**Hand-over after the customer visit: below-knee prosthesis**

The customer supplies a chain of orthopaedic workshops. Their prosthetists fit each leg to its wearer and adjust it there. They need a modular below-knee prosthesis for the right leg, with a vacuum pump worked by the wearer's own steps to keep the socket seated. There is to be no battery. They expect 200 legs a year, each with a socket for one limb.

- Wearers weigh 50 to 100 kg. Strength follows ISO 10328 for 100 kg: 2240 N as a proof load and 1330 N repeated, on heel and on toes.
- The pump reaches 0.5 bar of vacuum at either end of that weight range.
- The foot gives at heel strike and springs back at push-off. A step also twists the leg with 12 N m, and it should yield by at least 7 degrees each way.
- At fitting, the leg tilts at least 6 degrees each way, fore-and-aft and sideways, both above and below the shin. Toe-out is set then too.
- Modules must swap with workshop stock: 30 mm tube, and the adult four-sided pyramid (17 mm across its top, 11 mm high, flanks at 14 degrees, on a dome of 25 mm radius) held by M8 set screws.
- The first wearer needs 540 mm from floor to top of brim. The stump takes the top 150 mm. Taller wearers will follow.
- The foot goes in a shoe 275 mm long and 100 mm wide inside, and looks like a foot without one.
- The whole leg weighs 2.3 kg at most.
- It is worn all day outdoors, in rain, sweat and grit.

We have a general machine shop with sheet and wire work, grinding and all common kinds of printing. Suppliers cover castings, forgings, extrusions, plastic and rubber mouldings, heat treatment and coatings. Nobody in our chain lays up carbon fibre or casts polyurethane.

## Design

## What one step puts into the leg

A 100 kg wearer presses with about 1100 N in walking. At push-off that force acts about 140 mm ahead of the shin, so everything above the foot bends with 1100 × 0.141 = 155 N m. The 2240 N proof load doubles this. A step also brings 12 N m of twist.

## Sharing out 390 mm of height

The stump leaves 390 mm above the floor. I stack foot, shin, pump and socket in one line: 146 mm to the lower dome's centre, 89 to the upper one, 41 to the pump housing, 79.5 to the socket and 28 to the stump's end, about 383 mm. The tube is 66 mm long and shows only 2.5 mm between its two holders. This wearer is therefore near the short limit; taller ones get a longer tube.

| Choice | Taken | Rejected, and why |
|---|---|---|
| Pump's place | In line, under the socket | Beside the shin: the shin must still shorten to drive it, and a link and a hose are added |
| Forefoot spring | 7 mm steel leaf | 6 mm steel: 2240 × 154 / 252 = 1370 MPa at proof, above its 1350 MPa yield. 10 mm of 7075: 2240 × 154 / 700 = 493 MPa at proof, which leaves nothing against its yield of about 500 |
| Pump's spring | Polyurethane rod, 16 × 60 mm | Steel coil in the same 21 mm bore: 4.5 mm wire closes solid at 57 mm, and the rod's room shrinks to 45; thinner wire that fits sees above 800 MPa of shear at every step, too much for millions of them |
| Twist spring | Rubber pads against studs | The rod itself: it gives only some 0.2 N m at 8 degrees |
| Socket | Printed nylon | Carbon: no supplier. Moulded: one tool per wearer |

## A foot made of three leaves

The forefoot spring runs down behind the adapter, turns 68 degrees and reaches the toes. I take the toe load where the toe caps begin, 12 mm behind the tip. The 42 × 7 mm section at the ankle then sees 1100 × 154 / 343 = 494 MPa, and 1000 MPa at proof. From mid-bend the leaf tapers to 3.3 mm, which evens out the stress; the highest value, just behind the saddle described below, is about 510 MPa. Ahead of the saddle the taper is 10 % thicker than the line behind it would make it. Without that, a proof load at the very tip would bring the leaf to yield there: 2240 × 62 / 103 = 1348 MPa. With it the stress is 1348 / 1.1² = 1114 MPa, for a slightly stiffer toe.

A 3 mm slit through the front third lets the foot roll. Its root is a notch, so a saddle keeps the full 7 mm there. Without it the leaf would be 4.7 mm thick and the stress 2.2 times as high.

The coupling spring and heel spring are 2.5 mm strip. Between them a rubber block on a wedge carries most of a heel strike. I estimate 5 mm of sink and under 300 MPa in both leaves at 1100 N, still to be tested. A nylon base spring ties toe and heel tips together along the sole.

Two bolts hold the leaves. Toe load levers them about the adapter's lower end, 34 mm below the upper bolt: 169 N m / 0.034 = 5 kN. That bolt is M10, the lower one M8.

## Setting the alignment

Each pyramid is gripped by four M8 screws set square to its flanks, which pull the receiver onto the dome. The pockets leave room for 7 degrees each way from the pyramid's own axis. Screws of 12, 14 and 16 mm are exchanged as the pyramid leans, so that 6 mm stay in the thread.

The upper pyramid is one piece with the tube clamp. The lower one is a steel insert, pressed and cross-pinned in the aluminium adapter. The adapter leans back 6 degrees, so its dome and the pyramid's seat are turned 6 degrees forward in it; in line with it, they would leave only 7 − 6 = 1 degree of forward tilt under an upright shin. Between the seat and the upper bolt's thread the wall is 2.7 mm or more where the bolt bears, and 2.1 mm past its end; toward the front it is 7 mm. The tube is 30 × 2.35 mm: 155 000 / 1310 = 118 MPa in 7075. Toe-out is set at the clamp, or at the threaded ring under the socket.

## A pump that carries the wearer

A hollow shaft slides 10 mm into the housing and squeezes the rod. The piston sweeps the 50 mm cylinder around a 21 mm bore: 16.2 cm² × 1 cm = 16 cm³. A plunger on the valve head shuts that bore, so only about 2 cm³ remains at full stroke.

An adjuster under the rod sets its preload. I estimate 1200 N at 13.3 mm of squeeze. With 5.25 mm of preload, a 100 kg wearer strokes about 7 mm. That draws 1 − 6.9 / 18.2 = 62 % vacuum. A 50 kg wearer presses with 550 N; with the adjuster four turns out, 1.5 mm of preload is left and the stroke is about 5.6 mm: 1 − 9.1 / 18.2 = 50 %.

The side load runs on two greased PTFE bushes, 47 mm apart at push-off: 155 / 0.047 = 3300 N, or 3.7 MPa below and 8.3 MPa above. At a friction of 0.06 the slide would lock at 47 / (2 × 0.06) = 392 mm off its axis; the load is at 140.

The shaft's hexagon turns an acetal slider. Two pads work each way on studs: 12 / (2 × 0.0218) = 275 N each. Two more studs stop the twist at 10 degrees.

## Air without hoses

There are no cables or hoses. Air leaves the socket by a 4 mm port and passes gasket, filter and intake valve into the chamber. The next step drives it through the exhaust valve and down a groove under the ring.

## Pieces for 200 legs a year

At this number most metal pieces are cut from bar or sheet. Moulds are kept for rubber shapes that cannot be cut from sheet.

| Pieces | Material | Process, and what it asks |
|---|---|---|
| Socket, inner socket | PA12 | Powder printing on the side, so that weight runs along the layers; socket lacquered airtight |
| Base spring | PA12 | Powder printing, flat, so that it bends along the layers |
| Foot shell | EPDM | Moulded round a core; 2 mm skin strips off it, 4.5 mm sole |
| Caps, heel block, wedge | Natural rubber | Pressed in two-plate moulds |
| Forefoot spring | 42CrMo4 | Bent soft, milled, hardened, coated |
| Coupling and heel springs | Stainless 301 | Laser-cut strip, rolled to wide radii |
| Pyramid, pylon receiver, tube clamp | Stainless 420 | Turned, milled, hardened to 34 HRC |
| Foot adapter, shaft, tube, threaded ring, plate nut | 7075 | Turned, the adapter's dome and seat in a second clamping at 6 degrees; milled or drilled where needed; all but the nut and, so far, the tube anodised |
| Backing plate | 7075 | Laser-cut, anodised |
| Housing, piston, gland, valve head, socket plate | 6061 | Turned; milled or drilled where needed; housing and gland anodised |
| Bushes; twist slider | PTFE filled with bronze; acetal | Turned; slider also milled |
| Adjuster, heel sleeves | Stainless 303 | Turned |
| Spring rod | TPU | Sawn from rod |
| Pads, washers, bumper, gasket, strip, filter | NBR, PTFE, natural rubber, felt | Cut from sheet |

Screws, bolts, washers, the cross pin, studs, O-rings, check valves and the foot sock are bought.

## Building and servicing it

1. Press the pyramid into the adapter, ream the cross hole through both and pin them. They stay a pair.
2. Bolt on the leaves, spring the tips into the base spring, then pull on sock and shell.
3. Fit studs, slider, lower bush and gland in the housing. Push in the shaft, screw on the piston, close with the valve head, then insert rod and adjuster from below.
4. Bond the plate into the socket, tighten its nut and bond in the inner socket.
5. Hold the socket and draw the pump to the plate with the ring, at 120 N m. Bond the tube into its receiver, set it on the foot, clamp its top, set the pump on the upper pyramid and align.

The ring frees the socket for work on filter and valves. To change the preload, the pump comes off its pyramid.

## Against the brief

| Target | Verdict |
|---|---|
| 2240 N proof | Missed at the threaded ring, whose joint may open: it should stay shut up to 350 N m, and a load at the very tip brings 343. Rest to be tested: 1000 to 1050 MPa in the forefoot spring against 1350, and on the heel an estimated 600 MPa in its two leaves against 965. With the load at the very tip, the highest stress lies just behind the saddle: 2240 × 95 / 178 = 1196 MPa |
| 1330 N repeated | To be tested: the ring's joint should stay shut up to 350 N m against 188; no fatigue result backs the forefoot spring or the heel's leaves and rubber, and a load off the middle raises the stress at the slit |
| 0.5 bar, 50 to 100 kg | Met by calculation at 100 kg, with about 0.6 bar. Not shown at 50 kg: 0.50 bar, of which the two valves take about 0.02. A softer rod or less dead room has to be worked out before release, then tested |
| Heel give and push-off | To be tested: about 5 mm at the heel and 13 mm at the toes |
| 7 degrees at 12 N m | To be tested: about 8 expected |
| Tilt of 6 degrees; toe-out | Met: 7 degrees each way at both pyramids, which stand upright over a flat sole. Toe-out met: clamp and ring turn |
| Stock tube and pyramid | To be tested: made to the given sizes, not yet tried with stock parts |
| 540 mm; stump 150 mm | Met: 540 mm; room ends at about 383 mm |
| Taller wearers | Met by a longer tube |
| Shoe 275 × 100 mm; looks like a foot | Met: 264 × 91 mm, with five toes |
| 2.3 kg | Missed: foot 1.3, shin 0.32, pump 0.64 and socket 0.37 make about 2.6 kg |
| Outdoors | To be tested: coated or stainless metal but for some bare aluminium, wiper on the shaft. The bare tube sits in stainless holders, where sweat corrodes it, so it must be anodised too |
| 200 a year, own sockets | Met: no tool per wearer |
| No battery | Met: nothing is powered |

The steel leaves cause the mass: carbon ones would save about 0.5 kg. That makes 2.1 kg, but nobody in our chain lays them up: may we buy them outside it, at a higher price, or does the customer accept 2.6 kg? Two more weak spots need a closer look. The ring, greased and set to 120 N m, clamps with roughly 20 kN. I estimate that this keeps the joint shut up to 350 N m; half the torque would give 175 N m, enough for walking, but not for the 1330 N test (188 N m). The ring's thread then sees 20 000 / (π × 66 × 4.8 / 2) = 40 MPa of shear, and about 80 with a proof load's bending on top, against some 160 in 6061. The wrench's pin presses its 4 mm hole with 120 / 0.037 = 3.2 kN, or 200 MPa against about 500 in 7075. The plate's bond sees 120 / 0.036 = 3.3 kN over 3600 mm², or 0.9 MPa, and two pegs back it. But a clamp force set by torque scatters by about a quarter, and 350 × 0.75 = 262 N m covers the repeated test, not the 2240 × 0.153 = 343 N m of a proof load at the very tip. A joint that clamps harder or on a wider ring has to be worked out, and what it holds has to be measured. The model that follows doesn't have such a joint yet, which holds up its release. Nothing stops the adjuster at four turns out, so that limit is only a rule for the prosthetist. One turn further it stands out of its thread into the pyramid's pocket. A stop has to be added there before release.

design.py (build123d, millimetres) builds the pieces and their assembly, and ends with product, the parts list, where each made piece names the folder of its shop programs. Its other words: bodies: what moves as one, the first standing still; joins: how the copies of a body hold; joints: a tree, each at 0 in the pose drawn; after: joints that move first; holds_by: the pair that keeps a setting, or hand, or load; lifts_off: kept on by its weight, or free to be pulled out; stops: copies that meet at the end of a range; springs: their two ends; order: each copy with the way it comes from, and how far; show: about six seconds of the product at work; flexes: a piece that bends as the hinge; bends: pressed aside as the other moves; carries: the load of its use; yearly: how many are made in a year; spec: the ratings, loads, sizes and flows of such a product; turn: leaves its place by turning; drives: what moves each axis; tools: tool points with their payload; tolerances: datums, sizes and fits that matter, by piece. Part 1 of 2:

FILE: design.py
"""Modular below-knee prosthesis, right side, with a step-driven vacuum pump and a leaf-spring foot."""

import functools
import math
from bisect import bisect
from collections import namedtuple
from itertools import accumulate

from build123d import *


# An outline is a list of corners. To(x, y, r) is reached by an arc (r > 0 turns left); Blend(x, y, r) is a corner that is rounded.
To = namedtuple("To", "x y r")
Blend = namedtuple("Blend", "x y r")

# ---- Alignment: how the modules stand to each other
LOWER_DOME_Z, UPPER_DOME_Z = 146, 235  # centres of the two domes above the floor
FOOT_TILT = 6  # the adapter leans back from the pylon
CLAMP_YAW = 30  # the lug is turned toward the outer side
PUMP_TILT = 3  # the pump leans forward from the pylon
SOCKET_YAW = -13.5  # on the pump
PUMP_RISE = 41  # upper dome's centre to the housing's lower edge
NECK_Z = 79.5  # housing's lower edge to the socket's

DOME_R, DOME_TOP = 25, 23  # the dome carries the whole seat at full tilt
# Both pyramids are steel of 34 HRC: 1100 N on the toes and the screws' pull take the neck to 240 MPa, about half of what it endures
PYRAMID_TOP, PYRAMID_W, PYRAMID_D, PYRAMID_NECK_D, PYRAMID_NECK_TOP, PYRAMID_CONE_TOP = 34, 17, 20, 13, 26.4, 29.9  # the flanks run out in the cone, and leave no notch in the neck
FLANK, FLANK_FOOT = 14, 26  # the flanks' slope is that of the 76 degree dovetail cutter
POCKET_D, PYRAMID_TILT = 26, 7
POCKET_W, POCKET_CORNER, POCKET_FOOT, POCKET_END = 26.4, 6.5, 25.5, 35.5  # room for the pyramid when it tilts fully both ways; it is undercut, so that the seat stays a closed ring
ALIGN_D, ALIGN_PITCH, ALIGN_TIP_D, ALIGN_Z = 8, 1.25, 6.8, 29.7  # four M8 set screws, square to the flanks, at 15 N m with thread lock
ALIGN_ANGLES = (0, 90, 180, 270)
ALIGN_R = PYRAMID_W / 2 - (PYRAMID_TOP - ALIGN_Z) * math.tan(math.radians(FLANK))
FLANK_FOOT_HALF = PYRAMID_W / 2 - (PYRAMID_TOP - FLANK_FOOT) * math.tan(math.radians(FLANK))
ALIGN_L, ALIGN_LONG = 14, 16  # the prosthetist exchanges them, also for 12 mm ones, as the pyramid leans, so that 6 mm of each stay in the thread


def dome_r(z):
    return math.sqrt(DOME_R ** 2 - z ** 2)


DOME = To(dome_r(DOME_TOP), DOME_TOP, DOME_R)
PYRAMID = [Blend(PYRAMID_NECK_D / 2, DOME_TOP, 2), Blend(PYRAMID_NECK_D / 2, PYRAMID_NECK_TOP, 1), (PYRAMID_D / 2, PYRAMID_CONE_TOP), (PYRAMID_D / 2, PYRAMID_TOP - 0.5), (PYRAMID_D / 2 - 0.5, PYRAMID_TOP)]
SEAT_TOP = dome_r(POCKET_D / 2)

# ---- Foot adapter; heights from its dome's centre
ADAPTER_D, ADAPTER_FLANGE_Z, ADAPTER_END, ADAPTER_BACK = 50, 9.5, -41.5, -17
LEAD_OUT_Z, LEAD_OUT_R = -35, 20  # the back curves away, so that no edge bears on the bent leaf
LEAD_OUT_ANGLE = 22
LEAD_OUT = [(ADAPTER_BACK + LEAD_OUT_R * (1 - math.cos(math.radians(LEAD_OUT_ANGLE))), LEAD_OUT_Z - LEAD_OUT_R * math.sin(math.radians(LEAD_OUT_ANGLE))), To(ADAPTER_BACK, LEAD_OUT_Z, -LEAD_OUT_R)]
BEAD_R, BEAD_TOP, ADAPTER_WAIST_R, ADAPTER_WAIST_TOP = 21.5, -34, 20, -24
ADAPTER_OUT = [(17, ADAPTER_END), Blend(BEAD_R, -39, 3), (BEAD_R, BEAD_TOP), Blend(ADAPTER_WAIST_R, -30.5, 4), (ADAPTER_WAIST_R, ADAPTER_WAIST_TOP), Blend(22.5, 7, 3),
               Blend(ADAPTER_D / 2, ADAPTER_FLANGE_Z + 0.5, 2), Blend(ADAPTER_D / 2, 13.8, 3), (21.5, 15.1), (21.5, DOME_R)]
ADAPTER_FRONT = [(26, 11), Blend(13, -1, 20), Blend(5.5, -29, 8), Blend(9.5, -35.5, 4), (4, -43)]
# The adapter's pyramid is a steel insert, pressed in to the floor of its seat; a cross pin from the inner side clocks it and bears the screws' pull
SHANK_D, SHANK_PRESS, SHANK_END, CROSS_PIN_D, CROSS_PIN_L, CROSS_PIN_Z = 18, 0.04, 6.5, 6, 32, 11
CROSS_HOLE_D = 5.99  # reamed through adapter and pyramid in one pass, once the pyramid is pressed in
CROSS_HOLE_DEEP = (ADAPTER_D + CROSS_PIN_L) / 2 + 1.5
ADAPTER_RIM_Z = 15.5
# What is cut about the pyramid's axis, which is turned forward in the adapter: seat, top, dome and the rim round it
ADAPTER_IN = [(0, SHANK_END), (SHANK_D / 2, SHANK_END), (SHANK_D / 2, DOME_TOP - 0.3), (SHANK_D / 2 + 0.3, DOME_TOP), (dome_r(DOME_TOP), DOME_TOP),
              To(dome_r(ADAPTER_RIM_Z), ADAPTER_RIM_Z, -DOME_R), (ADAPTER_D, ADAPTER_RIM_Z), (ADAPTER_D, ADAPTER_D), (0, ADAPTER_D)]
SHANK_R = (SHANK_D + SHANK_PRESS) / 2
PYRAMID_OUT = [(SHANK_R - 0.5, SHANK_END), (SHANK_R, SHANK_END + 1), (SHANK_R, DOME_TOP), *PYRAMID]
Bolt = namedtuple("Bolt", "d pitch length z hole washer tapped drilled")
BOLTS = [Bolt(10, 1.5, 30, -1, 11, 2, 21.5, 24), Bolt(8, 1.25, 25, -26, 9, 1.6, 16.5, 18.5)]  # at 35 and 20 N m with thread lock; each tap goes four pitches past its bolt
PLATE_T, PLATE_W, PLATE_TOP, PLATE_END = 3, 32, 9, -36  # backing plate

# ---- Leaf springs. Runs: straight, (bend's angle, inner radius), straight ...
LEAF_W, LEAF_TOP, LEAF_CORNER = 42, 9.2, 5
# The forefoot spring tapers to an even stress: 1100 N on the toes lifts them 13 mm at 500 MPa, and the 2240 N proof load of a 100 kg leg gives 1000 MPa against a yield of 1350
FORE_T, RUN_T, TOE_T, FORE_EDGE = 7, 6, 3.3, 1  # the taper is a tenth thicker ahead of the saddle, for a proof load at the very tip
COUPLING_T, HEEL_T = 2.5, 2.5  # the heel elastomer carries most of a heel strike: both leaves stay under 300 MPa at 1100 N and 600 MPa at 2240 N, against a yield of 965
STRIP_FROM, STRIP_L, STRIP_W, STRIP_T, STRIP_CORNER = 2, 18, 36, 1, 3  # anti-noise strip
ANKLE_BEND, BEND_R, TOE_BEND, TOE_R = 68, 54, 16, 66
FORE_RUNS = [57, (ANKLE_BEND, BEND_R), 97, (TOE_BEND, TOE_R), 12]
COUPLING_RUNS = [FORE_RUNS[0] + STRIP_T / math.sin(math.radians(ANKLE_BEND)), (ANKLE_BEND, BEND_R + FORE_T), 42]
HEEL_RUNS = [32, (-36, 60), 40]
SLIT_W, SLIT_FROM = 3, 42  # along the forefoot spring's long run
SADDLE_L, SADDLE_RAMP, SADDLE_BLEND = 4, 9, 12  # a saddle of the bar's full thickness carries the slit's root, where the leaf is notched
HEEL_W, HEEL_CORNER, HEEL_SCREW_X, HEEL_SCREW_Y = 36, 6, 12, 10
HEEL_SCREW_D, HEEL_SCREW_PITCH, HEEL_HOLE_D, HEEL_SINK_D = 4, 0.7, 4.5, 9  # ISO 10642 M4
SLEEVE_D, SLEEVE_HOLE_D, SLEEVE_FLANGE_D, SLEEVE_FLANGE_T = 8, 8.2, 14, 2.5
CAP_T, CAP_NOSE, TOE_CAP_L, HEEL_CAP_L, HEEL_CAP_W = 1.5, 2.5, 12, 10, 24
TOE_CAP_W = (LEAF_W - SLIT_W) / 2
# Wedge and heel elastomer are of 90 Shore A: 1100 N sinks the heel by 5 mm
WEDGE_W, WEDGE_FRONT, WEDGE_REAR, WEDGE_WRAP, WEDGE_LIP = 36, 27, 58, 56, 2
BUFFER_W, BUFFER_TOP, BUFFER_FOOT, BUFFER_WAISTS, BUFFER_LIP = 34, (32, 57), (2, 28), (10, 20), 1.5  # heel elastomer

# ---- Base spring
BASE_TOP = [(-62, 11.5), (-35, 11), (-10, 11.5), (20, 13), (52, 12.5), (85, 11.5), (115, 12), (140, 16), (175, 22)]
BASE_PLAN = [(-55, -8), (-43, -22), (-15, -25), (35, -24), (80, -29), (120, -34), (148, -27), (162, -10), (165, 12), (156, 30), (120, 33), (80, 28), (35, 23), (-15, 25), (-43, 22), (-55, 8)]
HOOD_T, HEEL_CATCH, BASE_SLIT_FROM = 2.5, 3.1, 100
HOOK_TOP, HOOK_L, RIDGE_FROM = HEEL_T + CAP_T + HOOD_T + 1, 18, 5.5  # from the heel spring's tip; a ridge in the shell snaps over the hook's back
NOSE_FROM, BASE_H = 157, 40  # the nose fills the end of the shell's room

# ---- Foot shell. A row is a section across the foot: instep point (x, z), heel or sole point (x, z), outer and inner side (y),
# fullness toward instep and sole, place of the widest line from the sole, and the y of the crest.
SHELL_ROWS = [
    (52, 102, -52, 89, -32, 33, 2.5, 2.5, 0.48, 1),
    (56, 96, -53, 76, -33, 34, 2.4, 2.4, 0.46, 2),
    (60, 90, -55, 60, -34, 35, 2.3, 2.4, 0.45, 4),
    (63, 86, -57, 42, -35, 36, 2.2, 2.4, 0.45, 5),
    (66, 83, -59, 24, -34, 36, 2.2, 2.5, 0.44, 6),
    (69, 80, -51, 8, -33, 36, 2.2, 2.7, 0.42, 7),
    (72, 77, -33, -1, -33, 36, 2.2, 3, 0.4, 8),
    (75, 74, -10, 1, -33, 35, 2.2, 3.3, 0.35, 9),
    (79, 71, 20, 5, -35, 35, 2.2, 3.5, 0.3, 10),
    (86, 66, 52, 4, -39, 37, 2.2, 3.6, 0.28, 11),
    (98, 59, 85, 0, -45, 41, 2.2, 3.8, 0.28, 12),
    (118, 49, 115, -1, -46, 45, 2.3, 3.6, 0.34, 14),
    (140, 39, 140, 2, -41, 43, 2.6, 3.4, 0.44, 13),
    (158, 32, 158, 5, -31, 40, 2.8, 3.2, 0.48, 12),
    (173, 28, 173, 10, -18, 35, 2.6, 2.8, 0.5, 13),
    (183, 23, 183, 16, -4, 26, 2.4, 2.4, 0.5, 12),
]
# A toe's row: x, middle (y, z), half width, half height; its round tip follows the last row.
TOE_ROWS = [
    [(112, 25, 27, 10, 12), (138, 27, 26, 14, 17), (162, 29, 23, 13, 15), (180, 29, 24, 13.5, 13), (193, 29, 25, 12.5, 11.5)],
    [(116, 5, 29, 7, 11), (140, 5, 27, 10, 13.5), (165, 8, 22, 9, 13), (184, 8, 21, 8.5, 10), (195, 7, 19, 8, 8)],
    [(112, -10, 27, 7, 11), (136, -10, 24, 10, 14), (160, -7, 20, 8.5, 12.5), (176, -6, 19, 8, 10), (186, -6, 18, 7.5, 8)],
    [(106, -23, 23, 7, 11), (130, -23, 20, 9.5, 13.5), (151, -20, 18, 8.5, 11.5), (164, -18, 17, 8, 9.5), (173, -18, 17, 7.5, 7.5)],
    [(102, -33, 17, 7, 9), (122, -35, 16, 9.5, 11), (138, -34, 16, 9, 9.5), (149, -32, 16, 8.5, 8), (158, -31, 16, 7, 6.5)],
]
NAIL_RISE, RIM_EDGE = 0.5, 1.5
SHELL_WALL, SOLE_T, SHELL_LIP = 2, 4.5, 7  # the skin is thin enough to strip off its core, and the sole is thick where it treads
TREAD = [(-56, 17), Blend(-39, SOLE_T, 20), Blend(124, SOLE_T, 60), (170, 10)]  # the room's floor over heel, ball and toe caps
OPENING = (39, -39, -25, 25, 4.5, 2.6, 0.45, 0)  # front and rear (x), then as in a row
ROOM_TOP, ROOM_END = (54.5, 98.3, -52.3, 85, -32, 33, 2.5, 2.5, 0.48, 1), (167, 29.5, 167, 8, -24, 37, 2.7, 3, 0.5, 12)  # the outside at both ends of the room
SOCK_T = 1
SOCK_TOP = [(1, 101, -31, 101, -25.5, 25.5, 6, 6, 0.5, 0), (16, 94, -37, 92, -26, 26, 4, 3.2, 0.5, 0), (25, 85, -44, 77, -28, 28, 3.2, 2.7, 0.5, 0),
            (33, 77, -53, 60, -32, 33, 2.9, 2.4, 0.55, 2), (38, 72, -56, 42, -33, 34, 2.7, 2.4, 0.56, 4), (42, 68, -57, 24, -33, 35, 2.4, 2.5, 0.54, 5)]  # gathered round the springs
SOCK_SAG = 0.2  # the share of the room's height that the sock leaves empty under the instep

# ---- Pylon: standard prosthetic tube 30 x 2.35, bonded in its receiver; heights from the lower dome's centre.
TUBE_D, TUBE_WALL, TUBE_BORE = 30, 2.35, 30.1
PYLON_END, TUBE_SEAT, SLEEVE_TOP, PYLON_D, PYLON_BULGE_D = 19.5, 37, 69, 34, 42
PYLON_OUT = [(16.5, PYLON_END), To(PYLON_BULGE_D / 2, 30.5, 35), Blend(PYLON_BULGE_D / 2, 32.5, 1), Blend(PYLON_D / 2, 37.5, 8), (PYLON_D / 2, SLEEVE_TOP - 4.5), (15.9, SLEEVE_TOP)]
PYLON_IN = [(dome_r(PYLON_END), PYLON_END), To(POCKET_D / 2, SEAT_TOP, DOME_R), (POCKET_D / 2, TUBE_SEAT), (TUBE_BORE / 2, TUBE_SEAT), (TUBE_BORE / 2, SLEEVE_TOP - 0.4), (TUBE_BORE / 2 + 0.4, SLEEVE_TOP)]

# ---- Tube clamp; heights from the upper dome's centre. Its screw is of class 12.9, at 9 N m
CLAMP_D, CLAMP_BORE, CLAMP_RIM_D, CLAMP_END, CLAMP_FLOOR, CLAMP_RIM_Z, BAND_TOP = 34.5, 30.15, 39, -17.5, 14, 15.6, 2
LUG_R, LUG_HALF = 27, 7  # reach of the lug, and its half width there
CLAMP_OUT = [(17, CLAMP_END), Blend(23, -16, 5), Blend(LUG_R + 1.4, -8.5, 5), Blend(24, -2, 5), Blend(CLAMP_D / 2, BAND_TOP, 1), Blend(CLAMP_D / 2, 8, 10), (CLAMP_RIM_D / 2, 14), (dome_r(CLAMP_RIM_Z), CLAMP_RIM_Z), DOME, *PYRAMID]
HOLLOW_D, HOLLOW_TOP = 25, 15.5  # the dome is drilled out for lightness
CLAMP_IN = [(CLAMP_BORE / 2 + 0.6, CLAMP_END), (CLAMP_BORE / 2, CLAMP_END + 0.6), (CLAMP_BORE / 2, CLAMP_FLOOR), (HOLLOW_D / 2, CLAMP_FLOOR), (HOLLOW_D / 2, HOLLOW_TOP),
            (0, HOLLOW_TOP + HOLLOW_D / 2 * math.tan(math.radians(20)))]
CLAMP_SCREW_X, CLAMP_SCREW_Z, CLAMP_SEAT_Y, CLAMP_SCREW_D, CLAMP_HOLE_D, CLAMP_HEAD_HOLE_D = -20, -8.5, -6, 5, 5.5, 9
CLAMP_SLIT_W, CLAMP_SAW_D, CLAMP_SAW_X, CLAMP_SAW_Z = 1.6, 40, -33, -5
TUBE_L = UPPER_DOME_Z + CLAMP_FLOOR - LOWER_DOME_Z - TUBE_SEAT

# ---- Pump
STROKE, TWIST = 10, 10
FINE, RELIEF_W = 1, 2  # pitch of the pump's threads, and the width of their reliefs
CORD, GROOVE_W, GROOVE_DEEP = 2, 2.7, 1.65  # O-ring grooves, from the face that the ring seals on
# The shaft displaces what the piston sweeps, so the rooms under the piston and round the rod only trade air with each other: they have no breather, and keep their grease
SHAFT_D, RUN_PLAY, CYLINDER_D, ROD_BORE = 45, 0.15, 50, 21
STEM_D, STEM_AF, STEM_ROOT_R, STEM_VENT_D, STEM_VENT_Z = 33, 30, 3, 2, 47  # the stem's hexagon turns the slider; 155 N m from the toes bends its root with 55 MPa
GLAND_THREAD, PISTON_THREAD, RING_THREAD = 54, 27, 66  # gland ring, piston and head are set with thread lock
HOUSING_H, HOUSING_D, HOUSING_WAIST_D, HOUSING_END_D, TAPER_TOP, FLARE_Z, FLANGE_D, FLANGE_Z = 91.5, 59, 58.4, 57, 20, 56, 63.6, 86
GLAND_Z, GLAND_TOP, WIPER_Z, GLAND_SLOT_W, GLAND_SLOT_DEEP = 0.5, 7, 4.2, 3, 1.2
# Both bushes are PTFE filled with bronze, and greased (friction 0.06). Under load they stand 50 mm apart, the upper one on the piston: 155 N m presses them with 4 and 8 MPa, and the slide would lock only 400 mm off its axis
LOWER_BUSH_D, LOWER_BUSH_TOP, BUSH_PRESS = 52.5, 27, 0.08  # a bush's bore closes by its press
UPPER_BUSH_BORE, UPPER_BUSH_Z, UPPER_BUSH_H, UPPER_BUSH_GAP = 47, 53.3, 8, 2  # a split guide ring
SLIDER_ROOM_D, SLIDER_D, SLIDER_AF, SLIDER_CORNER, SLIDER_MOUTH_D, SLIDER_Z, SLIDER_TOP = 51.5, 51.2, 30.2, 4, 38, 27.1, 43.1
WEB_BORE, WEB_Z, WEB_TOP, PISTON_Z, PISTON_TOP, HEAD_SEAT, HEAD_TOP = 34, 43.4, 50, 52, 67, 84, 90
WASHER_D, WASHER_BORE, WASHER_T, SLIP_D = 48, 35, 1.5, 49.5  # the piston lands on a rubber washer, and turns on a PTFE washer that lies on it
SLIP_T = PISTON_Z - WEB_TOP - WASHER_T
BUMPER_D, BUMPER_BORE, BUMPER_T, BUMPER_Z = 44, 32, 3, 66  # rubber of 60 Shore A meets the head on stairs and in a stumble
HEAD_Z = BUMPER_Z + BUMPER_T + STROKE
# Two studs stand between preloaded pads of 90 Shore A, and two more are the stops. Two pads work each way: 12 N m at 8 degrees, 15 N m at the stop
STUD_D, STUD_HOLE_D, STUD_CIRCLE_D, STUD_L, STUD_Z, NOTCH_W, NOTCH_FLOOR, NOTCH_WRAP = 6, 5.97, 43.5, 18, 31.7, 6.5, 31.2, 45
STUD_CIRCLE_R = STUD_CIRCLE_D / 2
PAD_W, PAD_H, PAD_ANGLE, PAD_BOW_R, PAD_CRADLE_R, PAD_SQUEEZE = 5, 12, 52, 17, 3.5, 0.4  # a pad is drawn so far into its stud, and into the end of its notch
SLIDER_VENT_D, SLIDER_VENT_R, SLIDER_VENT_ANGLES = 3, 20.5, (78, 102, 258, 282)
VENT_Z, VENT_W, VENT_FLOOR_R, VENT_NOTCH_Z = 59, 3, 28.2, 89.5  # the exhaust's way down under the ring
PIN_HOLE_D, PIN_HOLE_DEEP, PIN_HOLE_R = 3, 4, 19  # for a face spanner
VALVE_D, VALVE_PRESS, VALVE_L, VALVE_Z, VALVE_FLOOR, PORT_D, EXHAUST_R, INTAKE_D, INTAKE_Z = 6, 0.08, 6, 81.5, 81, 3, 14, 2, 77.5
FILTER_D, FILTER_T, GASKET_D, GASKET_BORE, GASKET_T, GASKET_Z, BOSS_D, BOSS_TOP = 10, 2, 16, 6, 2, 89.9, 20, 91.2
RECEIVER_END, POCKET_TOP, SHOULDER_Z, PILOT_D, PILOT_TOP, STEM_TOP = -23, POCKET_END - PUMP_RISE, 16, 28, 60, 67.5
PLUNGER_END, PLUNGER_SEAL_Z = 62, 64.7  # the head's plunger bears on the rod and shuts its bore, so that no sweat gets in and the chamber has little dead room
ADJUSTER_THREAD, ADJUSTER_PITCH, ADJUSTER_RELIEF_W, ADJUSTER_STOP, ADJUSTER_L, HEX_AF, HEX_DEEP, HEX_HOLE_DEEP = 24, 1.5, 3, 9.5, 8, 4, 4.5, 6
ADJUSTER_TURNS, TURNS_OUT = 4, 1.5  # drawn as set for 100 kg; four turns out, a wearer of 50 kg strokes 6 mm, which draws 500 hPa
ADJUSTER_Z = ADJUSTER_STOP - ADJUSTER_L - TURNS_OUT * ADJUSTER_PITCH
# The red rod, for wearers of 50 to 100 kg: greased polyurethane of 90 Shore A, drawn at its free length. It gives 600 N at 7.7 mm and 1200 N at 13.3 mm, 1400 N at the stroke's end as set, and fills 82 % of its bore at most
ROD_D, ROD_L = 16, 60
ROD_PRELOAD = ROD_L - (PLUNGER_END - ADJUSTER_Z - ADJUSTER_L)
STEM_SEAL_BORE, STEM_CORD, STEM_SEAL_TOP = 25, 1.5, 62.2  # an O-ring in the stem's relief shuts the way through the piston's thread
PISTON_SEAL_Z, HEAD_SEAL_Z = 64.1, HEAD_Z + 2.4


def groove(r, root, z):
    """An O-ring groove round z, in a face of radius r."""
    return [(r, z - GROOVE_W / 2), (root, z - GROOVE_W / 2), (root, z + GROOVE_W / 2), (r, z + GROOVE_W / 2)]


def ring(r, z0, z1, edge=0.4):
    """A plain round face with both edges broken; edge < 0 for a bore."""
    return [(r - edge, z0), (r, z0 + abs(edge)), (r, z1 - abs(edge)), (r - edge, z1)]


TUBE_OUT, TUBE_IN = ring(TUBE_D / 2, 0, TUBE_L, 0.5), ring(TUBE_D / 2 - TUBE_WALL, 0, TUBE_L, -0.2)
HOUSING_OUT = [(HOUSING_END_D / 2 - 1, 0), To(HOUSING_END_D / 2, 1, 1), (HOUSING_WAIST_D / 2, TAPER_TOP), (HOUSING_WAIST_D / 2, FLARE_Z), (HOUSING_D / 2, FLARE_Z + 4), (HOUSING_D / 2, FLANGE_Z),
               (FLANGE_D / 2, FLANGE_Z), (FLANGE_D / 2, HOUSING_H - 0.4), (FLANGE_D / 2 - 0.4, HOUSING_H)]
HOUSING_IN = [(GLAND_THREAD / 2 + 0.3, 0), (GLAND_THREAD / 2, 0.3), (GLAND_THREAD / 2, GLAND_TOP + 1 - RELIEF_W), (GLAND_THREAD / 2 + 0.2, GLAND_TOP + 1 - RELIEF_W), (GLAND_THREAD / 2 + 0.2, GLAND_TOP + 1),
              (LOWER_BUSH_D / 2, GLAND_TOP + 1), (LOWER_BUSH_D / 2, LOWER_BUSH_TOP), (SLIDER_ROOM_D / 2, LOWER_BUSH_TOP), (SLIDER_ROOM_D / 2, WEB_Z), (WEB_BORE / 2 + 0.4, WEB_Z), (WEB_BORE / 2, WEB_Z + 0.4),
              (WEB_BORE / 2, WEB_TOP), (CYLINDER_D / 2, WEB_TOP), (CYLINDER_D / 2, HEAD_SEAT - 1.2), (CYLINDER_D / 2 + 0.5, HEAD_SEAT),
              (GLAND_THREAD / 2 + 0.2, HEAD_SEAT), (GLAND_THREAD / 2 + 0.2, HEAD_SEAT + RELIEF_W), (GLAND_THREAD / 2, HEAD_SEAT + RELIEF_W), (GLAND_THREAD / 2, HOUSING_H - 0.3), (GLAND_THREAD / 2 + 0.3, HOUSING_H)]
SHAFT_R, PILOT_R = (SHAFT_D - RUN_PLAY) / 2, PILOT_D / 2 - 0.02
SHAFT_OUT = [(18.2, RECEIVER_END), To(SHAFT_R, -7, 35), (SHAFT_R, SHOULDER_Z - 1), (SHAFT_R - 0.5, SHOULDER_Z), Blend(STEM_D / 2, SHOULDER_Z, STEM_ROOT_R), (STEM_D / 2, PISTON_Z - 0.8), (STEM_D / 2 - 0.8, PISTON_Z),
             (PILOT_R, PISTON_Z), (PILOT_R, PILOT_TOP), (PISTON_THREAD / 2 - 0.7, PILOT_TOP), (PISTON_THREAD / 2 - 0.7, PILOT_TOP + RELIEF_W), (PISTON_THREAD / 2, PILOT_TOP + RELIEF_W),
             (PISTON_THREAD / 2, STEM_TOP - 0.7), (PISTON_THREAD / 2 - 0.7, STEM_TOP)]
SHAFT_IN = [(dome_r(PUMP_RISE + RECEIVER_END), RECEIVER_END), To(POCKET_D / 2, SEAT_TOP - PUMP_RISE, DOME_R), (POCKET_D / 2, POCKET_TOP), (ADJUSTER_THREAD / 2 + 0.3, POCKET_TOP), (ADJUSTER_THREAD / 2, POCKET_TOP + 0.3),
            (ADJUSTER_THREAD / 2, ADJUSTER_STOP - ADJUSTER_RELIEF_W), (ADJUSTER_THREAD / 2 + 0.2, ADJUSTER_STOP - ADJUSTER_RELIEF_W), (ADJUSTER_THREAD / 2 + 0.2, ADJUSTER_STOP), (ROD_BORE / 2 + 0.2, ADJUSTER_STOP),
            (ROD_BORE / 2, ADJUSTER_STOP + 0.6), (ROD_BORE / 2, STEM_TOP - 1), (ROD_BORE / 2 + 0.5, STEM_TOP)]
GLAND_OUT = ring(GLAND_THREAD / 2, GLAND_Z, GLAND_TOP, 0.7)
GLAND_BORE_R = SHAFT_D / 2 + 0.5  # well clear of the shaft, so that the bush alone bears it
GLAND_IN = [(GLAND_BORE_R + 0.4, GLAND_Z), (GLAND_BORE_R, GLAND_Z + 0.4), *groove(GLAND_BORE_R, SHAFT_R + GROOVE_DEEP, WIPER_Z), (GLAND_BORE_R, GLAND_TOP)]
LOWER_BUSH_OUT, LOWER_BUSH_IN = ring((LOWER_BUSH_D + BUSH_PRESS) / 2, GLAND_TOP, LOWER_BUSH_TOP, 0.3), ring((SHAFT_D + BUSH_PRESS) / 2, GLAND_TOP, LOWER_BUSH_TOP, -0.4)
UPPER_BUSH_TOP = UPPER_BUSH_Z + UPPER_BUSH_H
UPPER_BUSH_OUT, UPPER_BUSH_IN = ring((CYLINDER_D - RUN_PLAY) / 2, UPPER_BUSH_Z, UPPER_BUSH_TOP, 0.2), ring(UPPER_BUSH_BORE / 2, UPPER_BUSH_Z, UPPER_BUSH_TOP, -0.2)
SLIDER_BORE_R = STEM_AF / 2 - 0.5  # before the hexagon is milled
SLIDER_OUT, SLIDER_IN = ring(SLIDER_D / 2, SLIDER_Z, SLIDER_TOP), [(SLIDER_MOUTH_D / 2, SLIDER_Z), (SLIDER_BORE_R, SLIDER_Z + 3), *ring(SLIDER_BORE_R, SLIDER_Z, SLIDER_TOP, -0.4)[2:]]
PISTON_R, SPIGOT_R, SEAL_ROOT_R = CYLINDER_D / 2 - 0.35, CYLINDER_D / 2 - 0.15, CYLINDER_D / 2 - GROOVE_DEEP
GUIDE_GROOVE = UPPER_BUSH_Z - 0.1, UPPER_BUSH_TOP + 0.1
PISTON_OUT = [(PISTON_R - 0.4, PISTON_Z), (PISTON_R, PISTON_Z + 0.4), (PISTON_R, GUIDE_GROOVE[0]), *[(UPPER_BUSH_BORE / 2, z) for z in GUIDE_GROOVE], (PISTON_R, GUIDE_GROOVE[1]),
              *groove(PISTON_R, SEAL_ROOT_R, PISTON_SEAL_Z), (PISTON_R, PISTON_TOP - 0.4), (PISTON_R - 0.4, PISTON_TOP)]
PISTON_IN = [(PILOT_D / 2 + 0.3, PISTON_Z), (PILOT_D / 2, PISTON_Z + 0.5), (PILOT_D / 2, STEM_SEAL_TOP), (PISTON_THREAD / 2, STEM_SEAL_TOP), *ring(PISTON_THREAD / 2, STEM_SEAL_TOP, BUMPER_Z, -0.2)[2:],
             (BUMPER_D / 2 + 0.2, BUMPER_Z), (BUMPER_D / 2 + 0.2, PISTON_TOP)]
PLUNGER_R, PLUNGER_ROOT_R = ROD_BORE / 2 - 0.25, ROD_BORE / 2 - GROOVE_DEEP
HEAD_OUT = [(PLUNGER_R - 0.5, PLUNGER_END), (PLUNGER_R, PLUNGER_END + 0.5), *groove(PLUNGER_R, PLUNGER_ROOT_R, PLUNGER_SEAL_Z), (PLUNGER_R, HEAD_Z), (SPIGOT_R - 0.4, HEAD_Z), (SPIGOT_R, HEAD_Z + 0.4),
            *groove(SPIGOT_R, SEAL_ROOT_R, HEAD_SEAL_Z), (SPIGOT_R, HEAD_SEAT), *ring(GLAND_THREAD / 2, HEAD_SEAT, HEAD_TOP, 0.7), (BOSS_D / 2, HEAD_TOP), (BOSS_D / 2, BOSS_TOP)]
PORT_END = INTAKE_Z - INTAKE_D / 2
HEAD_IN = [(0, PORT_END), (PORT_D / 2, PORT_END), (PORT_D / 2, VALVE_FLOOR), (VALVE_D / 2, VALVE_FLOOR), (VALVE_D / 2, GASKET_Z - FILTER_T), (FILTER_D / 2, GASKET_Z - FILTER_T), (FILTER_D / 2, GASKET_Z),
           (GASKET_D / 2 + 0.5, GASKET_Z), (GASKET_D / 2 + 0.5, BOSS_TOP)]
ADJUSTER_OUT = ring(ADJUSTER_THREAD / 2, 0, ADJUSTER_L, 0.7)

# ---- Threaded ring, in the pump's heights
RING_Z, RING_BEAD_D, RING_BEAD_TOP, RING_WAIST_D, RING_NECK_D, RING_D, RING_FLANGE_Z, RING_FLANGE_TOP, RING_RELIEF_D, RING_BORE = 61.5, 65, 64.5, 63, 65, 74, 72, 78.5, 63.2, 59.2
RING_OUT = [(RING_WAIST_D / 2 - 0.5, RING_Z), Blend(RING_BEAD_D / 2, RING_Z + 1, 1.2), (RING_BEAD_D / 2, RING_BEAD_TOP), Blend(RING_WAIST_D / 2, RING_BEAD_TOP + 1.5, 1), Blend(RING_NECK_D / 2, RING_FLANGE_Z, 1),
            *ring(RING_D / 2, RING_FLANGE_Z, RING_FLANGE_TOP, 0.6), (RING_RELIEF_D / 2, RING_FLANGE_TOP), (RING_RELIEF_D / 2, RING_FLANGE_TOP + RELIEF_W), (RING_THREAD / 2, RING_FLANGE_TOP + RELIEF_W),
            (RING_THREAD / 2, FLANGE_Z - 0.7), (RING_THREAD / 2 - 0.7, FLANGE_Z)]
RING_IN = ring(RING_BORE / 2, RING_Z, FLANGE_Z, -0.3)
# Greased and set to 120 N m, the ring clamps the flange with 20 kN, so that the joint should stay shut up to 350 N m
LOCK_D, LOCK_L, LOCK_R, LOCK_ANGLES, LOCK_NOTCH_D = 4, 6, 33.7, (30, 150), 5  # two M4 set screws with thread lock then bear on the plate
WRENCH_HOLE_D, WRENCH_HOLE_DEEP, WRENCH_ANGLES = 4, 4, (60, 120)  # for the pin wrench
WRENCH_Z = (RING_FLANGE_Z + RING_FLANGE_TOP) / 2

# ---- Socket plate; heights from the socket's lower edge
SOCKET_PLATE_D, SOCKET_PLATE_H, AIR_PORT_D, PLATE_GAP, BOND_GROOVES, BOND_GROOVE_W, BOND_GROOVE_DEEP = 72, 16, 4, 0.3, (3, 8.5), 3, 0.8
SOCKET_PLATE_R, PLATE_FLOOR, PLATE_THREAD_TOP, PLATE_PILOT_D = SOCKET_PLATE_D / 2, HOUSING_H - NECK_Z, 8, FLANGE_D + 0.1
# Here a nut on its stub clamps the socket's floor and two pegs key it, beside the resin that seals it
STUB_THREAD, NUT_D, NUT_Z, NUT_TOP, NUT_HOLE_R, NUT_DRAFT, PEG_D, PEG_H, PEG_R = 16, 34, 22, 26, 12.5, 8, 6, 2, 26
SOCKET_PLATE_OUT = [(SOCKET_PLATE_R - 0.3, 0), (SOCKET_PLATE_R, 0.3),
                    *[p for z in BOND_GROOVES for p in ((SOCKET_PLATE_R, z), (SOCKET_PLATE_R - BOND_GROOVE_DEEP, z), (SOCKET_PLATE_R - BOND_GROOVE_DEEP, z + BOND_GROOVE_W), (SOCKET_PLATE_R, z + BOND_GROOVE_W))],
                    (SOCKET_PLATE_R, SOCKET_PLATE_H - 3), (SOCKET_PLATE_R - 3, SOCKET_PLATE_H), Blend(STUB_THREAD / 2, SOCKET_PLATE_H, 1), (STUB_THREAD / 2, NUT_TOP - 0.6), (STUB_THREAD / 2 - 0.6, NUT_TOP)]
SOCKET_PLATE_IN = [(RING_THREAD / 2 + 0.3, 0), (RING_THREAD / 2, 0.3), (RING_THREAD / 2, PLATE_THREAD_TOP), (RING_THREAD / 2 + 0.2, PLATE_THREAD_TOP), (RING_THREAD / 2 + 0.2, PLATE_THREAD_TOP + RELIEF_W),
                   (PLATE_PILOT_D / 2, PLATE_THREAD_TOP + RELIEF_W), (PLATE_PILOT_D / 2, PLATE_FLOOR), (AIR_PORT_D / 2, PLATE_FLOOR), (AIR_PORT_D / 2, NUT_TOP)]
NUT_OUT, NUT_IN = ring(NUT_D / 2, NUT_Z, NUT_TOP, 0.5), ring(STUB_THREAD / 2, NUT_Z, NUT_TOP, -0.2)

# ---- Socket. A row: height, rear and front (x), half width, fullness. Each is shaped for one wearer, so no tool is made for it.
SOCKET_ROWS = [(6, -35, 37, 35, 2), (13, -35, 41, 35, 2), (19, -33, 47, 35, 2), (27, -29, 57, 38, 2.1), (37, -26, 66, 41, 2.1), (49, -24, 72, 44, 2.15),
               (69, -29, 75, 47.5, 2.2), (95, -37, 79, 52, 2.25), (118, -50, 85, 55, 2.3), (143, -54, 97, 57.5, 2.3), (164, -54, 99, 58.5, 2.3), (192, -54, 104, 59, 2.3)]
ADDUCTION = 5  # the socket leans to the outer side, which brings the wearer's weight over the middle of the sole
SOCKET_BOWL = [(26, 8, 32, 12, 2), (29, -4, 45, 23, 2), (34, -13, 55, 31, 2.1), (41, -18, 63, 37, 2.1)]  # the room's end
SOCKET_WALL, INNER_WALL, BOND_GAP = 3, 1.5, 0.2  # bonded into one wall; the inner socket finds its seat on the taper
LIP_Z, LIP_PAD = 118, 2  # the inner socket is thicker at the rear lip, which bears on the hollow of the knee
# The brim, by angle from the rear and height: a lip, a relief for the hamstring, the high side wall, and the front over the kneecap
BRIM = [(0, 121), (9, 118), (17, 109), (26, 102), (33, 110), (38, 125), (43, 147), (47, 162), (54, 173), (66, 181), (86, 185), (112, 181), (140, 169), (160, 164), (180, 164)]
BRIM_X, BRIM_EDGE, INNER_EDGE, NECK_BLEND = 24, 1.2, 0.6, 4
NECK = [Blend(40.3, 0, 0.8), Blend(40, 6, 6), Blend(38.8, 10.5, 4), Blend(40.2, 14.5, 4), Blend(36, 19, 6), (30, 22)]


# ---- Outlines
def resolved(points):
    """An outline as (x, y, r): each point is reached by a line (r = 0) or by an arc."""
    out = []
    for k, p in enumerate(points):
        if isinstance(p, Blend):
            at = Vector(p.x, p.y)
            before, after = (at - Vector(*points[k - 1][:2])).normalized(), (Vector(*points[(k + 1) % len(points)][:2]) - at).normalized()
            turn = math.atan2(before.cross(after).Z, before.dot(after))
            a, b = at - before * (p.r * math.tan(abs(turn) / 2)), at + after * (p.r * math.tan(abs(turn) / 2))
            out += [(a.X, a.Y, 0), (b.X, b.Y, math.copysign(p.r, turn))]
        else:
            out.append((p[0], p[1], p[2] if len(p) > 2 else 0))
    return out


def backward(points):
    path = resolved(points)
    return [To(x, y, -r) for (x, y, _), r in zip(path[::-1], [0] + [p[2] for p in path[:0:-1]])]


def outline(points, plane=Plane.XZ):
    """The sketch that an outline encloses."""
    path, edges = resolved(points), []
    for (x0, y0, _), (x1, y1, r) in zip(path[-1:] + path, path):
        a, b = Vector(x0, y0), Vector(x1, y1)
        if (b - a).length > 1e-6:
            bulge = math.copysign(abs(r) - math.sqrt(max(r * r - (b - a).length ** 2 / 4, 0)), r)
            edges.append(Edge.make_three_point_arc(a, (a + b) / 2 + Vector(y1 - y0, x0 - x1).normalized() * bulge, b) if r else Edge.make_line(a, b))
    return plane * Face(Wire(edges))


def half_section(outside, inside=None):
    """The sketch of a turned piece: radius and height of its outside and its bore, both from the bottom up."""
    if not inside:
        return outline([*outside, (0, outside[-1][1]), (0, outside[0][1])])
    return outline([*outside, *[(0, outside[-1][1])] * (not inside[-1][0]), *backward(inside), *[(0, outside[0][1])] * (not inside[0][0])])


def polar(r, angle):
    return r * math.cos(math.radians(angle)), r * math.sin(math.radians(angle))


def drilled(d, depth, angle=140):
    """The half section of a hole that runs up from z = 0, with the drill's point."""
    return [(0, 0), (d / 2, 0), (d / 2, depth), (0, depth + d / 2 / math.tan(math.radians(angle / 2)))]


# ---- Sculpted bodies
def signed(value, power):
    return math.copysign(abs(value) ** power, value)


def oval(top, bottom, y0, y1, n_top, n_bottom, widest, crest, count=28):
    """A closed smooth section in the plane that stands square to XZ through top and bottom (x, z)."""
    y, half, fine = (y0 + y1) / 2, (y1 - y0) / 2, []
    for k in range(361):
        t = math.radians(k)
        n = n_top if math.sin(t) > 0 else n_bottom
        rise = signed(round(math.sin(t), 12), 2 / n)
        f = widest + rise * (1 - widest if rise > 0 else widest)
        fine.append((bottom[0] + (top[0] - bottom[0]) * f, y + (crest - y) * max(rise, 0) ** 2 + half * signed(round(math.cos(t), 12), 2 / n), bottom[1] + (top[1] - bottom[1]) * f))
    points = []
    for quarter in range(4):
        part = fine[quarter * 90:quarter * 90 + 91]
        run = [0, *accumulate(math.dist(a, b) for a, b in zip(part, part[1:]))]
        for k in range(count // 4):
            s = run[-1] * k / (count // 4)
            i = bisect(run, s) - 1
            points.append(Vector(part[i]) + (Vector(part[i + 1]) - Vector(part[i])) * ((s - run[i]) / (run[i + 1] - run[i])))
    up, points = Vector(top[0] - bottom[0], 0, top[1] - bottom[1]).normalized(), points + points[:2]
    ways = {k: way * (points[k + 1] - points[(k - 1) % count]).length / 2 for k, way in ((0, up), (count // 2, -up), (3 * count // 4, Vector(0, 1, 0)), (count, up))}
    return Face(Wire([Edge.make_spline(points[a:b + 1], [ways[a], ways[b]], parameters=list(range(b - a + 1)), scale=False) for a, b in zip(ways, list(ways)[1:])]))


def even(rows, count):
    """Rows at even steps, on curves that pass through the given ones and never overshoot them."""
    steps = [max(math.dist(a[0:2], b[0:2]), math.dist(a[2:4], b[2:4]), abs(a[4] - b[4]), abs(a[5] - b[5])) for a, b in zip(rows, rows[1:])]
    rates = [[(v - u) / h for u, v in zip(a, b)] for a, b, h in zip(rows, rows[1:], steps)]
    slopes = [rates[0], *([2 * p * q / (p + q) if p * q > 0 else 0 for p, q in zip(a, b)] for a, b in zip(rates, rates[1:])), rates[-1]]
    out = []
    for i in range(count):
        s, k = i * sum(steps) / (count - 1), 0
        while k < len(steps) - 1 and s > steps[k]:
            s, k = s - steps[k], k + 1
        t, h = s / steps[k], steps[k]
        out.append([(1 + 2 * t) * (1 - t) ** 2 * a + t * (1 - t) ** 2 * h * p + t * t * (3 - 2 * t) * b + t * t * (t - 1) * h * q for a, b, p, q in zip(rows[k], rows[k + 1], slopes[k], slopes[k + 1])])
    return out


def sections(rows, wall=0, points=28):
    """The sketches of a loft through rows; with wall, those of the room that lies so far inside."""
    out = []
    for k, r in enumerate(rows):
        a, b = rows[max(k - 1, 0)], rows[min(k + 1, len(rows) - 1)]
        top, bottom = (Vector(b[i] - a[i], b[i + 1] - a[i + 1]).normalized() * wall for i in (0, 2))
        out.append(oval((r[0] + top.Y, r[1] - top.X), (r[2] - bottom.Y, r[3] + bottom.X), r[4] + wall, r[5] - wall, *r[6:], points))
    return out


def toe_sections(rows):
    x, y, z, w, h = rows[-1]
    tip = [(x + 0.9 * w * math.sin(a), y, z, w * math.cos(a), h * math.cos(a)) for a in map(math.radians, (20, 40, 58, 72, 84))]
    return sections(even([(x, z + h, x, z - h, y - w, y + w, 2.3, 2.3, 0.5, y) for x, y, z, w, h in rows + tip], 30), points=12)


def toenail(rows):
    """A flat lens that stands a little proud of the toe's last joint."""
    (x0, _, z0, _, h0), (x, y, z, w, h) = rows[-2:]
    slope = math.degrees(math.atan2(z0 + h0 - z - h, x - x0)) + 7
    lens = Solid.make_sphere(1).transform_geometry(Matrix([[1.05 * w, 0, 0, 0], [0, 0.8 * w, 0, 0], [0, 0, 0.45 * w, 0], [0, 0, 0, 1]]))
    return Pos(x, y, z + h + NAIL_RISE) * Rot(0, slope, 0) * Pos(0, 0, -0.45 * w) * Rot(0, 0, 180) * lens


def socket_y(z):
    """The socket's middle at a height."""
    return -max(z - SOCKET_PLATE_H, 0) * math.tan(math.radians(ADDUCTION))


def socket_sections(rows, wall=0):
    rows = even([(rear, z, front, z, socket_y(z) - half, socket_y(z) + half, n, n, 0.53, socket_y(z)) for z, rear, front, half, n in rows], 30)
    for _ in range(2):
        rows = rows[:5] + [[(u + 2 * v + w) / 4 for u, v, w in zip(*rows[k - 1:k + 2])] for k in range(5, len(rows) - 1)] + rows[-1:]
    return sections(rows, wall, 20)


def rim_z(x):
    (x1, z1), (x0, z0) = SHELL_ROWS[0][0:2], SHELL_ROWS[0][2:4]
    return z0 + (z1 - z0) * (x - x0) / (x1 - x0)


ROOM_ROWS = even([ROOM_TOP, *[(*r[:3], max(r[3], 0), *r[4:]) for r in SHELL_ROWS[1:-2]], ROOM_END], 28)


def sagged(row, share):
    """A row with its instep point let down by a share of its height."""
    return (row[0] + (row[2] - row[0]) * share, row[1] + (row[3] - row[1]) * share, *row[2:8], row[8] / (1 - share), row[9])


SOCK_ROWS = even([*SOCK_TOP, sagged(ROOM_ROWS[7], SOCK_SAG)], 9) + [sagged(row, SOCK_SAG * min(max(24 - k, 0) / 8, 1)) for k, row in enumerate(ROOM_ROWS) if k > 7]


# ---- Leaves: each lies along x with its underside on z = 0 until the first bend
def leaf_frames(t, runs):
    """The place of each straight of a leaf: on the underside at its start, x along it."""
    frames = [Location()]
    for length, (angle, r) in zip(runs[0::2], runs[1::2]):
        centre = r + t if angle > 0 else -r
        frames.append(frames[-1] * Pos(length, 0, centre) * Rot(0, -angle, 0) * Pos(0, 0, -centre))
    return frames


def spot(frame, x, z=0):
    """A point of a frame, seen from the side."""
    p = (frame * Pos(x, 0, z)).position
    return p.X, p.Z


def leaf_side(t, runs):
    faces = []
    for z in (0, t):
        radii = [0] + [r + t - z if angle > 0 else -r - z for angle, r in runs[1::2]]
        faces.append([p for frame, length, r in zip(leaf_frames(t, runs), runs[0::2], radii) for p in (To(*spot(frame, 0, z), r), spot(frame, length, z))])
    return outline(faces[0] + backward(faces[1]))


FORE_FRAMES, COUPLING_FRAMES, HEEL_FRAMES = leaf_frames(FORE_T, FORE_RUNS), leaf_frames(COUPLING_T, COUPLING_RUNS), leaf_frames(HEEL_T, HEEL_RUNS)
LONG_RUN, TOE_RUN = FORE_FRAMES[1:]
MID_BEND = leaf_frames(FORE_T, [FORE_RUNS[0], (ANKLE_BEND / 2, BEND_R), 0])[-1]
SADDLE_TOP = [spot(LONG_RUN, SLIT_FROM + side * SADDLE_L / 2, FORE_T) for side in (-1, 1)]
# Both tapers would halve the leaf along the whole long run
SADDLE_FEET = [Blend(*spot(LONG_RUN, x, t * (1 - x / FORE_RUNS[2] / 2)), SADDLE_BLEND)
               for x, t in ((SLIT_FROM - SADDLE_L / 2 - SADDLE_RAMP, RUN_T), (SLIT_FROM + SADDLE_L / 2 + SADDLE_RAMP, 2 * TOE_T))]
TAPER = [spot(MID_BEND, 0, FORE_T), To(*spot(LONG_RUN, 0, RUN_T), BEND_R), SADDLE_FEET[0], *SADDLE_TOP, SADDLE_FEET[1],
         spot(LONG_RUN, FORE_RUNS[2], TOE_T), To(*spot(TOE_RUN, 0, TOE_T), TOE_R + FORE_T - TOE_T), spot(TOE_RUN, FORE_RUNS[4] + 1, TOE_T)]
HEEL_SCREWS = [(COUPLING_RUNS[-1] - HEEL_SCREW_X, y) for y in (-HEEL_SCREW_Y, HEEL_SCREW_Y)]

# ---- Places
ANKLE = Pos(0, 0, LOWER_DOME_Z) * Rot(0, -FOOT_TILT, 0)
SEAT = Rot(0, FOOT_TILT, 0)  # the pyramid in the adapter: it stands upright over a flat sole
FORE = ANKLE * Pos(ADAPTER_BACK - FORE_T, 0, LEAF_TOP) * Rot(0, 90, 0)
COUPLING = FORE * Pos(0, 0, -COUPLING_T)
BACKING = COUPLING * Pos(0, 0, -PLATE_T)
RUN = COUPLING * COUPLING_FRAMES[-1]
HEEL_ON_RUN = Pos(COUPLING_RUNS[-1], 0, -HEEL_T) * Rot(0, 0, 180)
HEEL = RUN * HEEL_ON_RUN
TOE_TIP = FORE * FORE_FRAMES[-1] * Pos(FORE_RUNS[-1], 0, 0)
HEEL_TIP = HEEL * HEEL_FRAMES[-1] * Pos(HEEL_RUNS[-1], 0, 0)
PYLON = Pos(0, 0, LOWER_DOME_Z)
CLAMP = Pos(0, 0, UPPER_DOME_Z) * Rot(0, 0, CLAMP_YAW)
RECEIVER = CLAMP * Rot(0, PUMP_TILT, 0)
PUMP = RECEIVER * Pos(0, 0, PUMP_RISE)
SOCKET = PUMP * Pos(0, 0, NECK_Z) * Rot(0, 0, SOCKET_YAW)


def screw_axis(angle):
    """Where an alignment screw meets the upright pyramid; z points out of the receiver."""
    return Rot(0, 0, angle) * Pos(ALIGN_R, 0, ALIGN_Z) * Rot(0, 90 + FLANK, 0)


def way(place, x=0, y=0, z=1):
    return (place * Pos(x, y, z)).position - place.position


def screw_tip(angle, tilt):
    """How far out along its axis a screw's tip stands when it bears on a pyramid that leans back by tilt."""
    axis, flank = screw_axis(angle), Rot(0, -tilt, 0) * screw_axis(angle)
    square = way(axis).dot(way(flank))
    return ((flank.position - axis.position).dot(way(flank)) + ALIGN_TIP_D / 2 * math.sqrt(max(1 - square ** 2, 0))) / square


# ---- Foot
def pyramid_flank(angle):
    """What the cutter takes from one side of a pyramid."""
    return outline([(FLANK_FOOT_HALF, FLANK_FOOT), (PYRAMID_D, FLANK_FOOT), (PYRAMID_D, PYRAMID_TOP), (PYRAMID_W / 2, PYRAMID_TOP)], Plane.XZ.rotated((0, 0, angle)))


def make_pyramid():
    with BuildPart() as pyramid:
        revolve(half_section(PYRAMID_OUT), Axis.Z)
        for angle in ALIGN_ANGLES:
            extrude(pyramid_flank(angle), PYRAMID_D, both=True, mode=Mode.SUBTRACT)
        with BuildSketch(Plane.XZ):
            with Locations((0, CROSS_PIN_Z)):
                Circle(CROSS_HOLE_D / 2)
        extrude(amount=SHANK_D, both=True, mode=Mode.SUBTRACT)
    return pyramid.part

def make_foot_adapter():
    with BuildPart() as adapter:
        revolve(half_section(ADAPTER_OUT), Axis.Z)
        revolve(SEAT * outline(ADAPTER_IN), Axis((0, 0, 0), way(SEAT)), mode=Mode.SUBTRACT)
        pin_x, pin_z = spot(SEAT, 0, CROSS_PIN_Z)
        mouth = Plane((pin_x, ADAPTER_D / 2, pin_z), x_dir=(1, 0, 0), z_dir=(0, 0, -1))
        revolve(outline(drilled(CROSS_HOLE_D, CROSS_HOLE_DEEP, 118), mouth), Axis(mouth.origin, (0, 1, 0)), mode=Mode.SUBTRACT)
        extrude(outline([*LEAD_OUT, (ADAPTER_BACK, ADAPTER_FLANGE_Z), (-ADAPTER_D, ADAPTER_FLANGE_Z), (-ADAPTER_D, LEAD_OUT[0][1])]), ADAPTER_D, both=True, mode=Mode.SUBTRACT)
        extrude(outline([*ADAPTER_FRONT, (ADAPTER_D, ADAPTER_FRONT[-1][1])]), ADAPTER_D, both=True, mode=Mode.SUBTRACT)
        for bolt in BOLTS:
            side = Plane((ADAPTER_BACK, 0, bolt.z), x_dir=(0, 1, 0), z_dir=(0, 0, -1))
            for hole in (drilled(bolt.d - bolt.pitch, bolt.drilled), [(0, 0), (bolt.d / 2, 0), (bolt.d / 2, bolt.tapped), (0, bolt.tapped)]):
                revolve(outline(hole, side), Axis(side.origin, (1, 0, 0)), mode=Mode.SUBTRACT)
    return adapter.part


def leaf_end(length, r, width=LEAF_W):
    """The two corners that rounding takes off a leaf's end; its straight runs from 0 to length."""
    with BuildSketch() as corners:
        with Locations((length, 0)):
            Rectangle(2 * r, width + 2)
        with Locations((length - 2 * r, 0)):
            RectangleRounded(4 * r, width, r, mode=Mode.SUBTRACT)
    return corners.sketch


def bolt_holes():
    with BuildSketch() as holes:
        for bolt in BOLTS:
            with Locations((LEAF_TOP - bolt.z, 0)):
                Circle(bolt.hole / 2)
    return holes.sketch


def make_forefoot_spring():
    with BuildPart() as spring:
        extrude(leaf_side(FORE_T, FORE_RUNS), LEAF_W / 2, both=True)
        fillet([edge for side in spring.faces().filter_by(Plane.XZ) for edge in side.edges() if edge.length > FORE_T + 1], FORE_EDGE)
        extrude(bolt_holes(), FORE_T, mode=Mode.SUBTRACT)
        extrude(Rot(0, 0, 180) * leaf_end(0, LEAF_CORNER), FORE_T, mode=Mode.SUBTRACT)
        extrude(outline([*TAPER, spot(TOE_RUN, FORE_RUNS[4] + 1, 4 * FORE_T), spot(MID_BEND, 0, 4 * FORE_T)]), LEAF_W, both=True, mode=Mode.SUBTRACT)
        with BuildSketch(Plane(LONG_RUN)):
            SlotCenterPoint((SLIT_FROM + FORE_RUNS[2], 0), (SLIT_FROM, 0), SLIT_W)
        extrude(amount=3 * FORE_T, mode=Mode.SUBTRACT)
    return spring.part


def make_coupling_spring():
    with BuildPart() as spring:
        extrude(leaf_side(COUPLING_T, COUPLING_RUNS), LEAF_W / 2, both=True)
        extrude(bolt_holes(), COUPLING_T, mode=Mode.SUBTRACT)
        for end in (Rot(0, 0, 180) * leaf_end(0, LEAF_CORNER), COUPLING_FRAMES[-1] * leaf_end(COUPLING_RUNS[-1], LEAF_CORNER)):
            extrude(end, COUPLING_T, mode=Mode.SUBTRACT)
        with Locations(*[COUPLING_FRAMES[-1] * Pos(x, y, COUPLING_T) for x, y in HEEL_SCREWS]):
            CounterSinkHole(HEEL_HOLE_D / 2, HEEL_SINK_D / 2, COUPLING_T + 1, 90)
    return spring.part


def make_heel_spring():
    with BuildPart() as spring:
        extrude(leaf_side(HEEL_T, HEEL_RUNS), HEEL_W / 2, both=True)
        for end in (Rot(0, 0, 180) * leaf_end(0, LEAF_CORNER, HEEL_W), HEEL_FRAMES[-1] * leaf_end(HEEL_RUNS[-1], HEEL_CORNER, HEEL_W)):
            extrude(end, HEEL_T, mode=Mode.SUBTRACT)
        with Locations(*[(HEEL_SCREW_X, y, HEEL_T) for _, y in HEEL_SCREWS]):
            Hole(SLEEVE_HOLE_D / 2, HEEL_T + 1)
    return spring.part


def make_backing_plate():
    with BuildPart() as plate:
        with BuildSketch():
            with Locations((LEAF_TOP - (PLATE_TOP + PLATE_END) / 2, 0)):
                RectangleRounded(PLATE_TOP - PLATE_END, PLATE_W, LEAF_CORNER)
        extrude(amount=PLATE_T)
        extrude(bolt_holes(), PLATE_T, mode=Mode.SUBTRACT)
    return plate.part


SLEEVE_OUT = [(SLEEVE_FLANGE_D / 2 - 1, -SLEEVE_FLANGE_T), (SLEEVE_FLANGE_D / 2, 1 - SLEEVE_FLANGE_T), (SLEEVE_FLANGE_D / 2, 0), (SLEEVE_D / 2, 0), (SLEEVE_D / 2, HEEL_T - 0.4), (SLEEVE_D / 2 - 0.2, HEEL_T - 0.2)]
SLEEVE_IN = [(HEEL_SCREW_D / 2, SLEEVE_OUT[0][1]), (HEEL_SCREW_D / 2, SLEEVE_OUT[-1][1])]


def make_heel_sleeve():
    with BuildPart() as sleeve:
        revolve(half_section(SLEEVE_OUT, SLEEVE_IN), Axis.Z)
    return sleeve.part


def make_anti_noise_strip():
    with BuildPart() as strip:
        with BuildSketch():
            RectangleRounded(STRIP_L, STRIP_W, STRIP_CORNER)
        extrude(amount=STRIP_T)
    return strip.part


def cap_side(t, length):
    """A U that slips over the tip of a leaf of thickness t; the tip is at x = 0."""
    return outline([(-length, -CAP_T), Blend(CAP_NOSE, -CAP_T, 1), Blend(CAP_NOSE, t + CAP_T, 1), (-length, t + CAP_T), (-length, t), (0, t), (0, 0), (-length, 0)])


def make_toe_cap():
    with BuildPart() as cap:
        extrude(cap_side(TOE_T, TOE_CAP_L), TOE_CAP_W / 2, both=True)
    return cap.part


def make_heel_cap():
    with BuildPart() as cap:
        extrude(cap_side(HEEL_T, HEEL_CAP_L), HEEL_CAP_W / 2, both=True)
    return cap.part


def make_seat_wedge():
    """Fills the outside of the ankle bend, and gives the heel elastomer a flat seat."""
    r = COUPLING_RUNS[1][1] + COUPLING_T
    wrap = lambda radius: (-radius * math.sin(math.radians(WEDGE_WRAP)), r - radius * math.cos(math.radians(WEDGE_WRAP)))
    with BuildPart() as wedge:
        extrude(outline([(-WEDGE_REAR, 0), (-WEDGE_FRONT, 0), (-WEDGE_FRONT, r - math.sqrt(r * r - WEDGE_FRONT ** 2)), To(*wrap(r), -r), wrap(r + WEDGE_LIP), To(-WEDGE_REAR, 0, 60)]), WEDGE_W / 2, both=True)
    return wedge.part


def make_heel_elastomer():
    front, front_lip, rear, rear_lip = (spot(HEEL_ON_RUN * HEEL_FRAMES[-1], x, HEEL_T + lip) for x in BUFFER_FOOT for lip in (0, BUFFER_LIP))
    with BuildPart() as block:
        extrude(outline([rear, front, front_lip, To(-BUFFER_TOP[0], -BUFFER_LIP, -BUFFER_WAISTS[0]), (-BUFFER_TOP[0], 0), (-BUFFER_TOP[1], 0), (-BUFFER_TOP[1], -BUFFER_LIP),
                         To(*rear_lip, -BUFFER_WAISTS[1])]), BUFFER_W / 2, both=True)
    return block.part
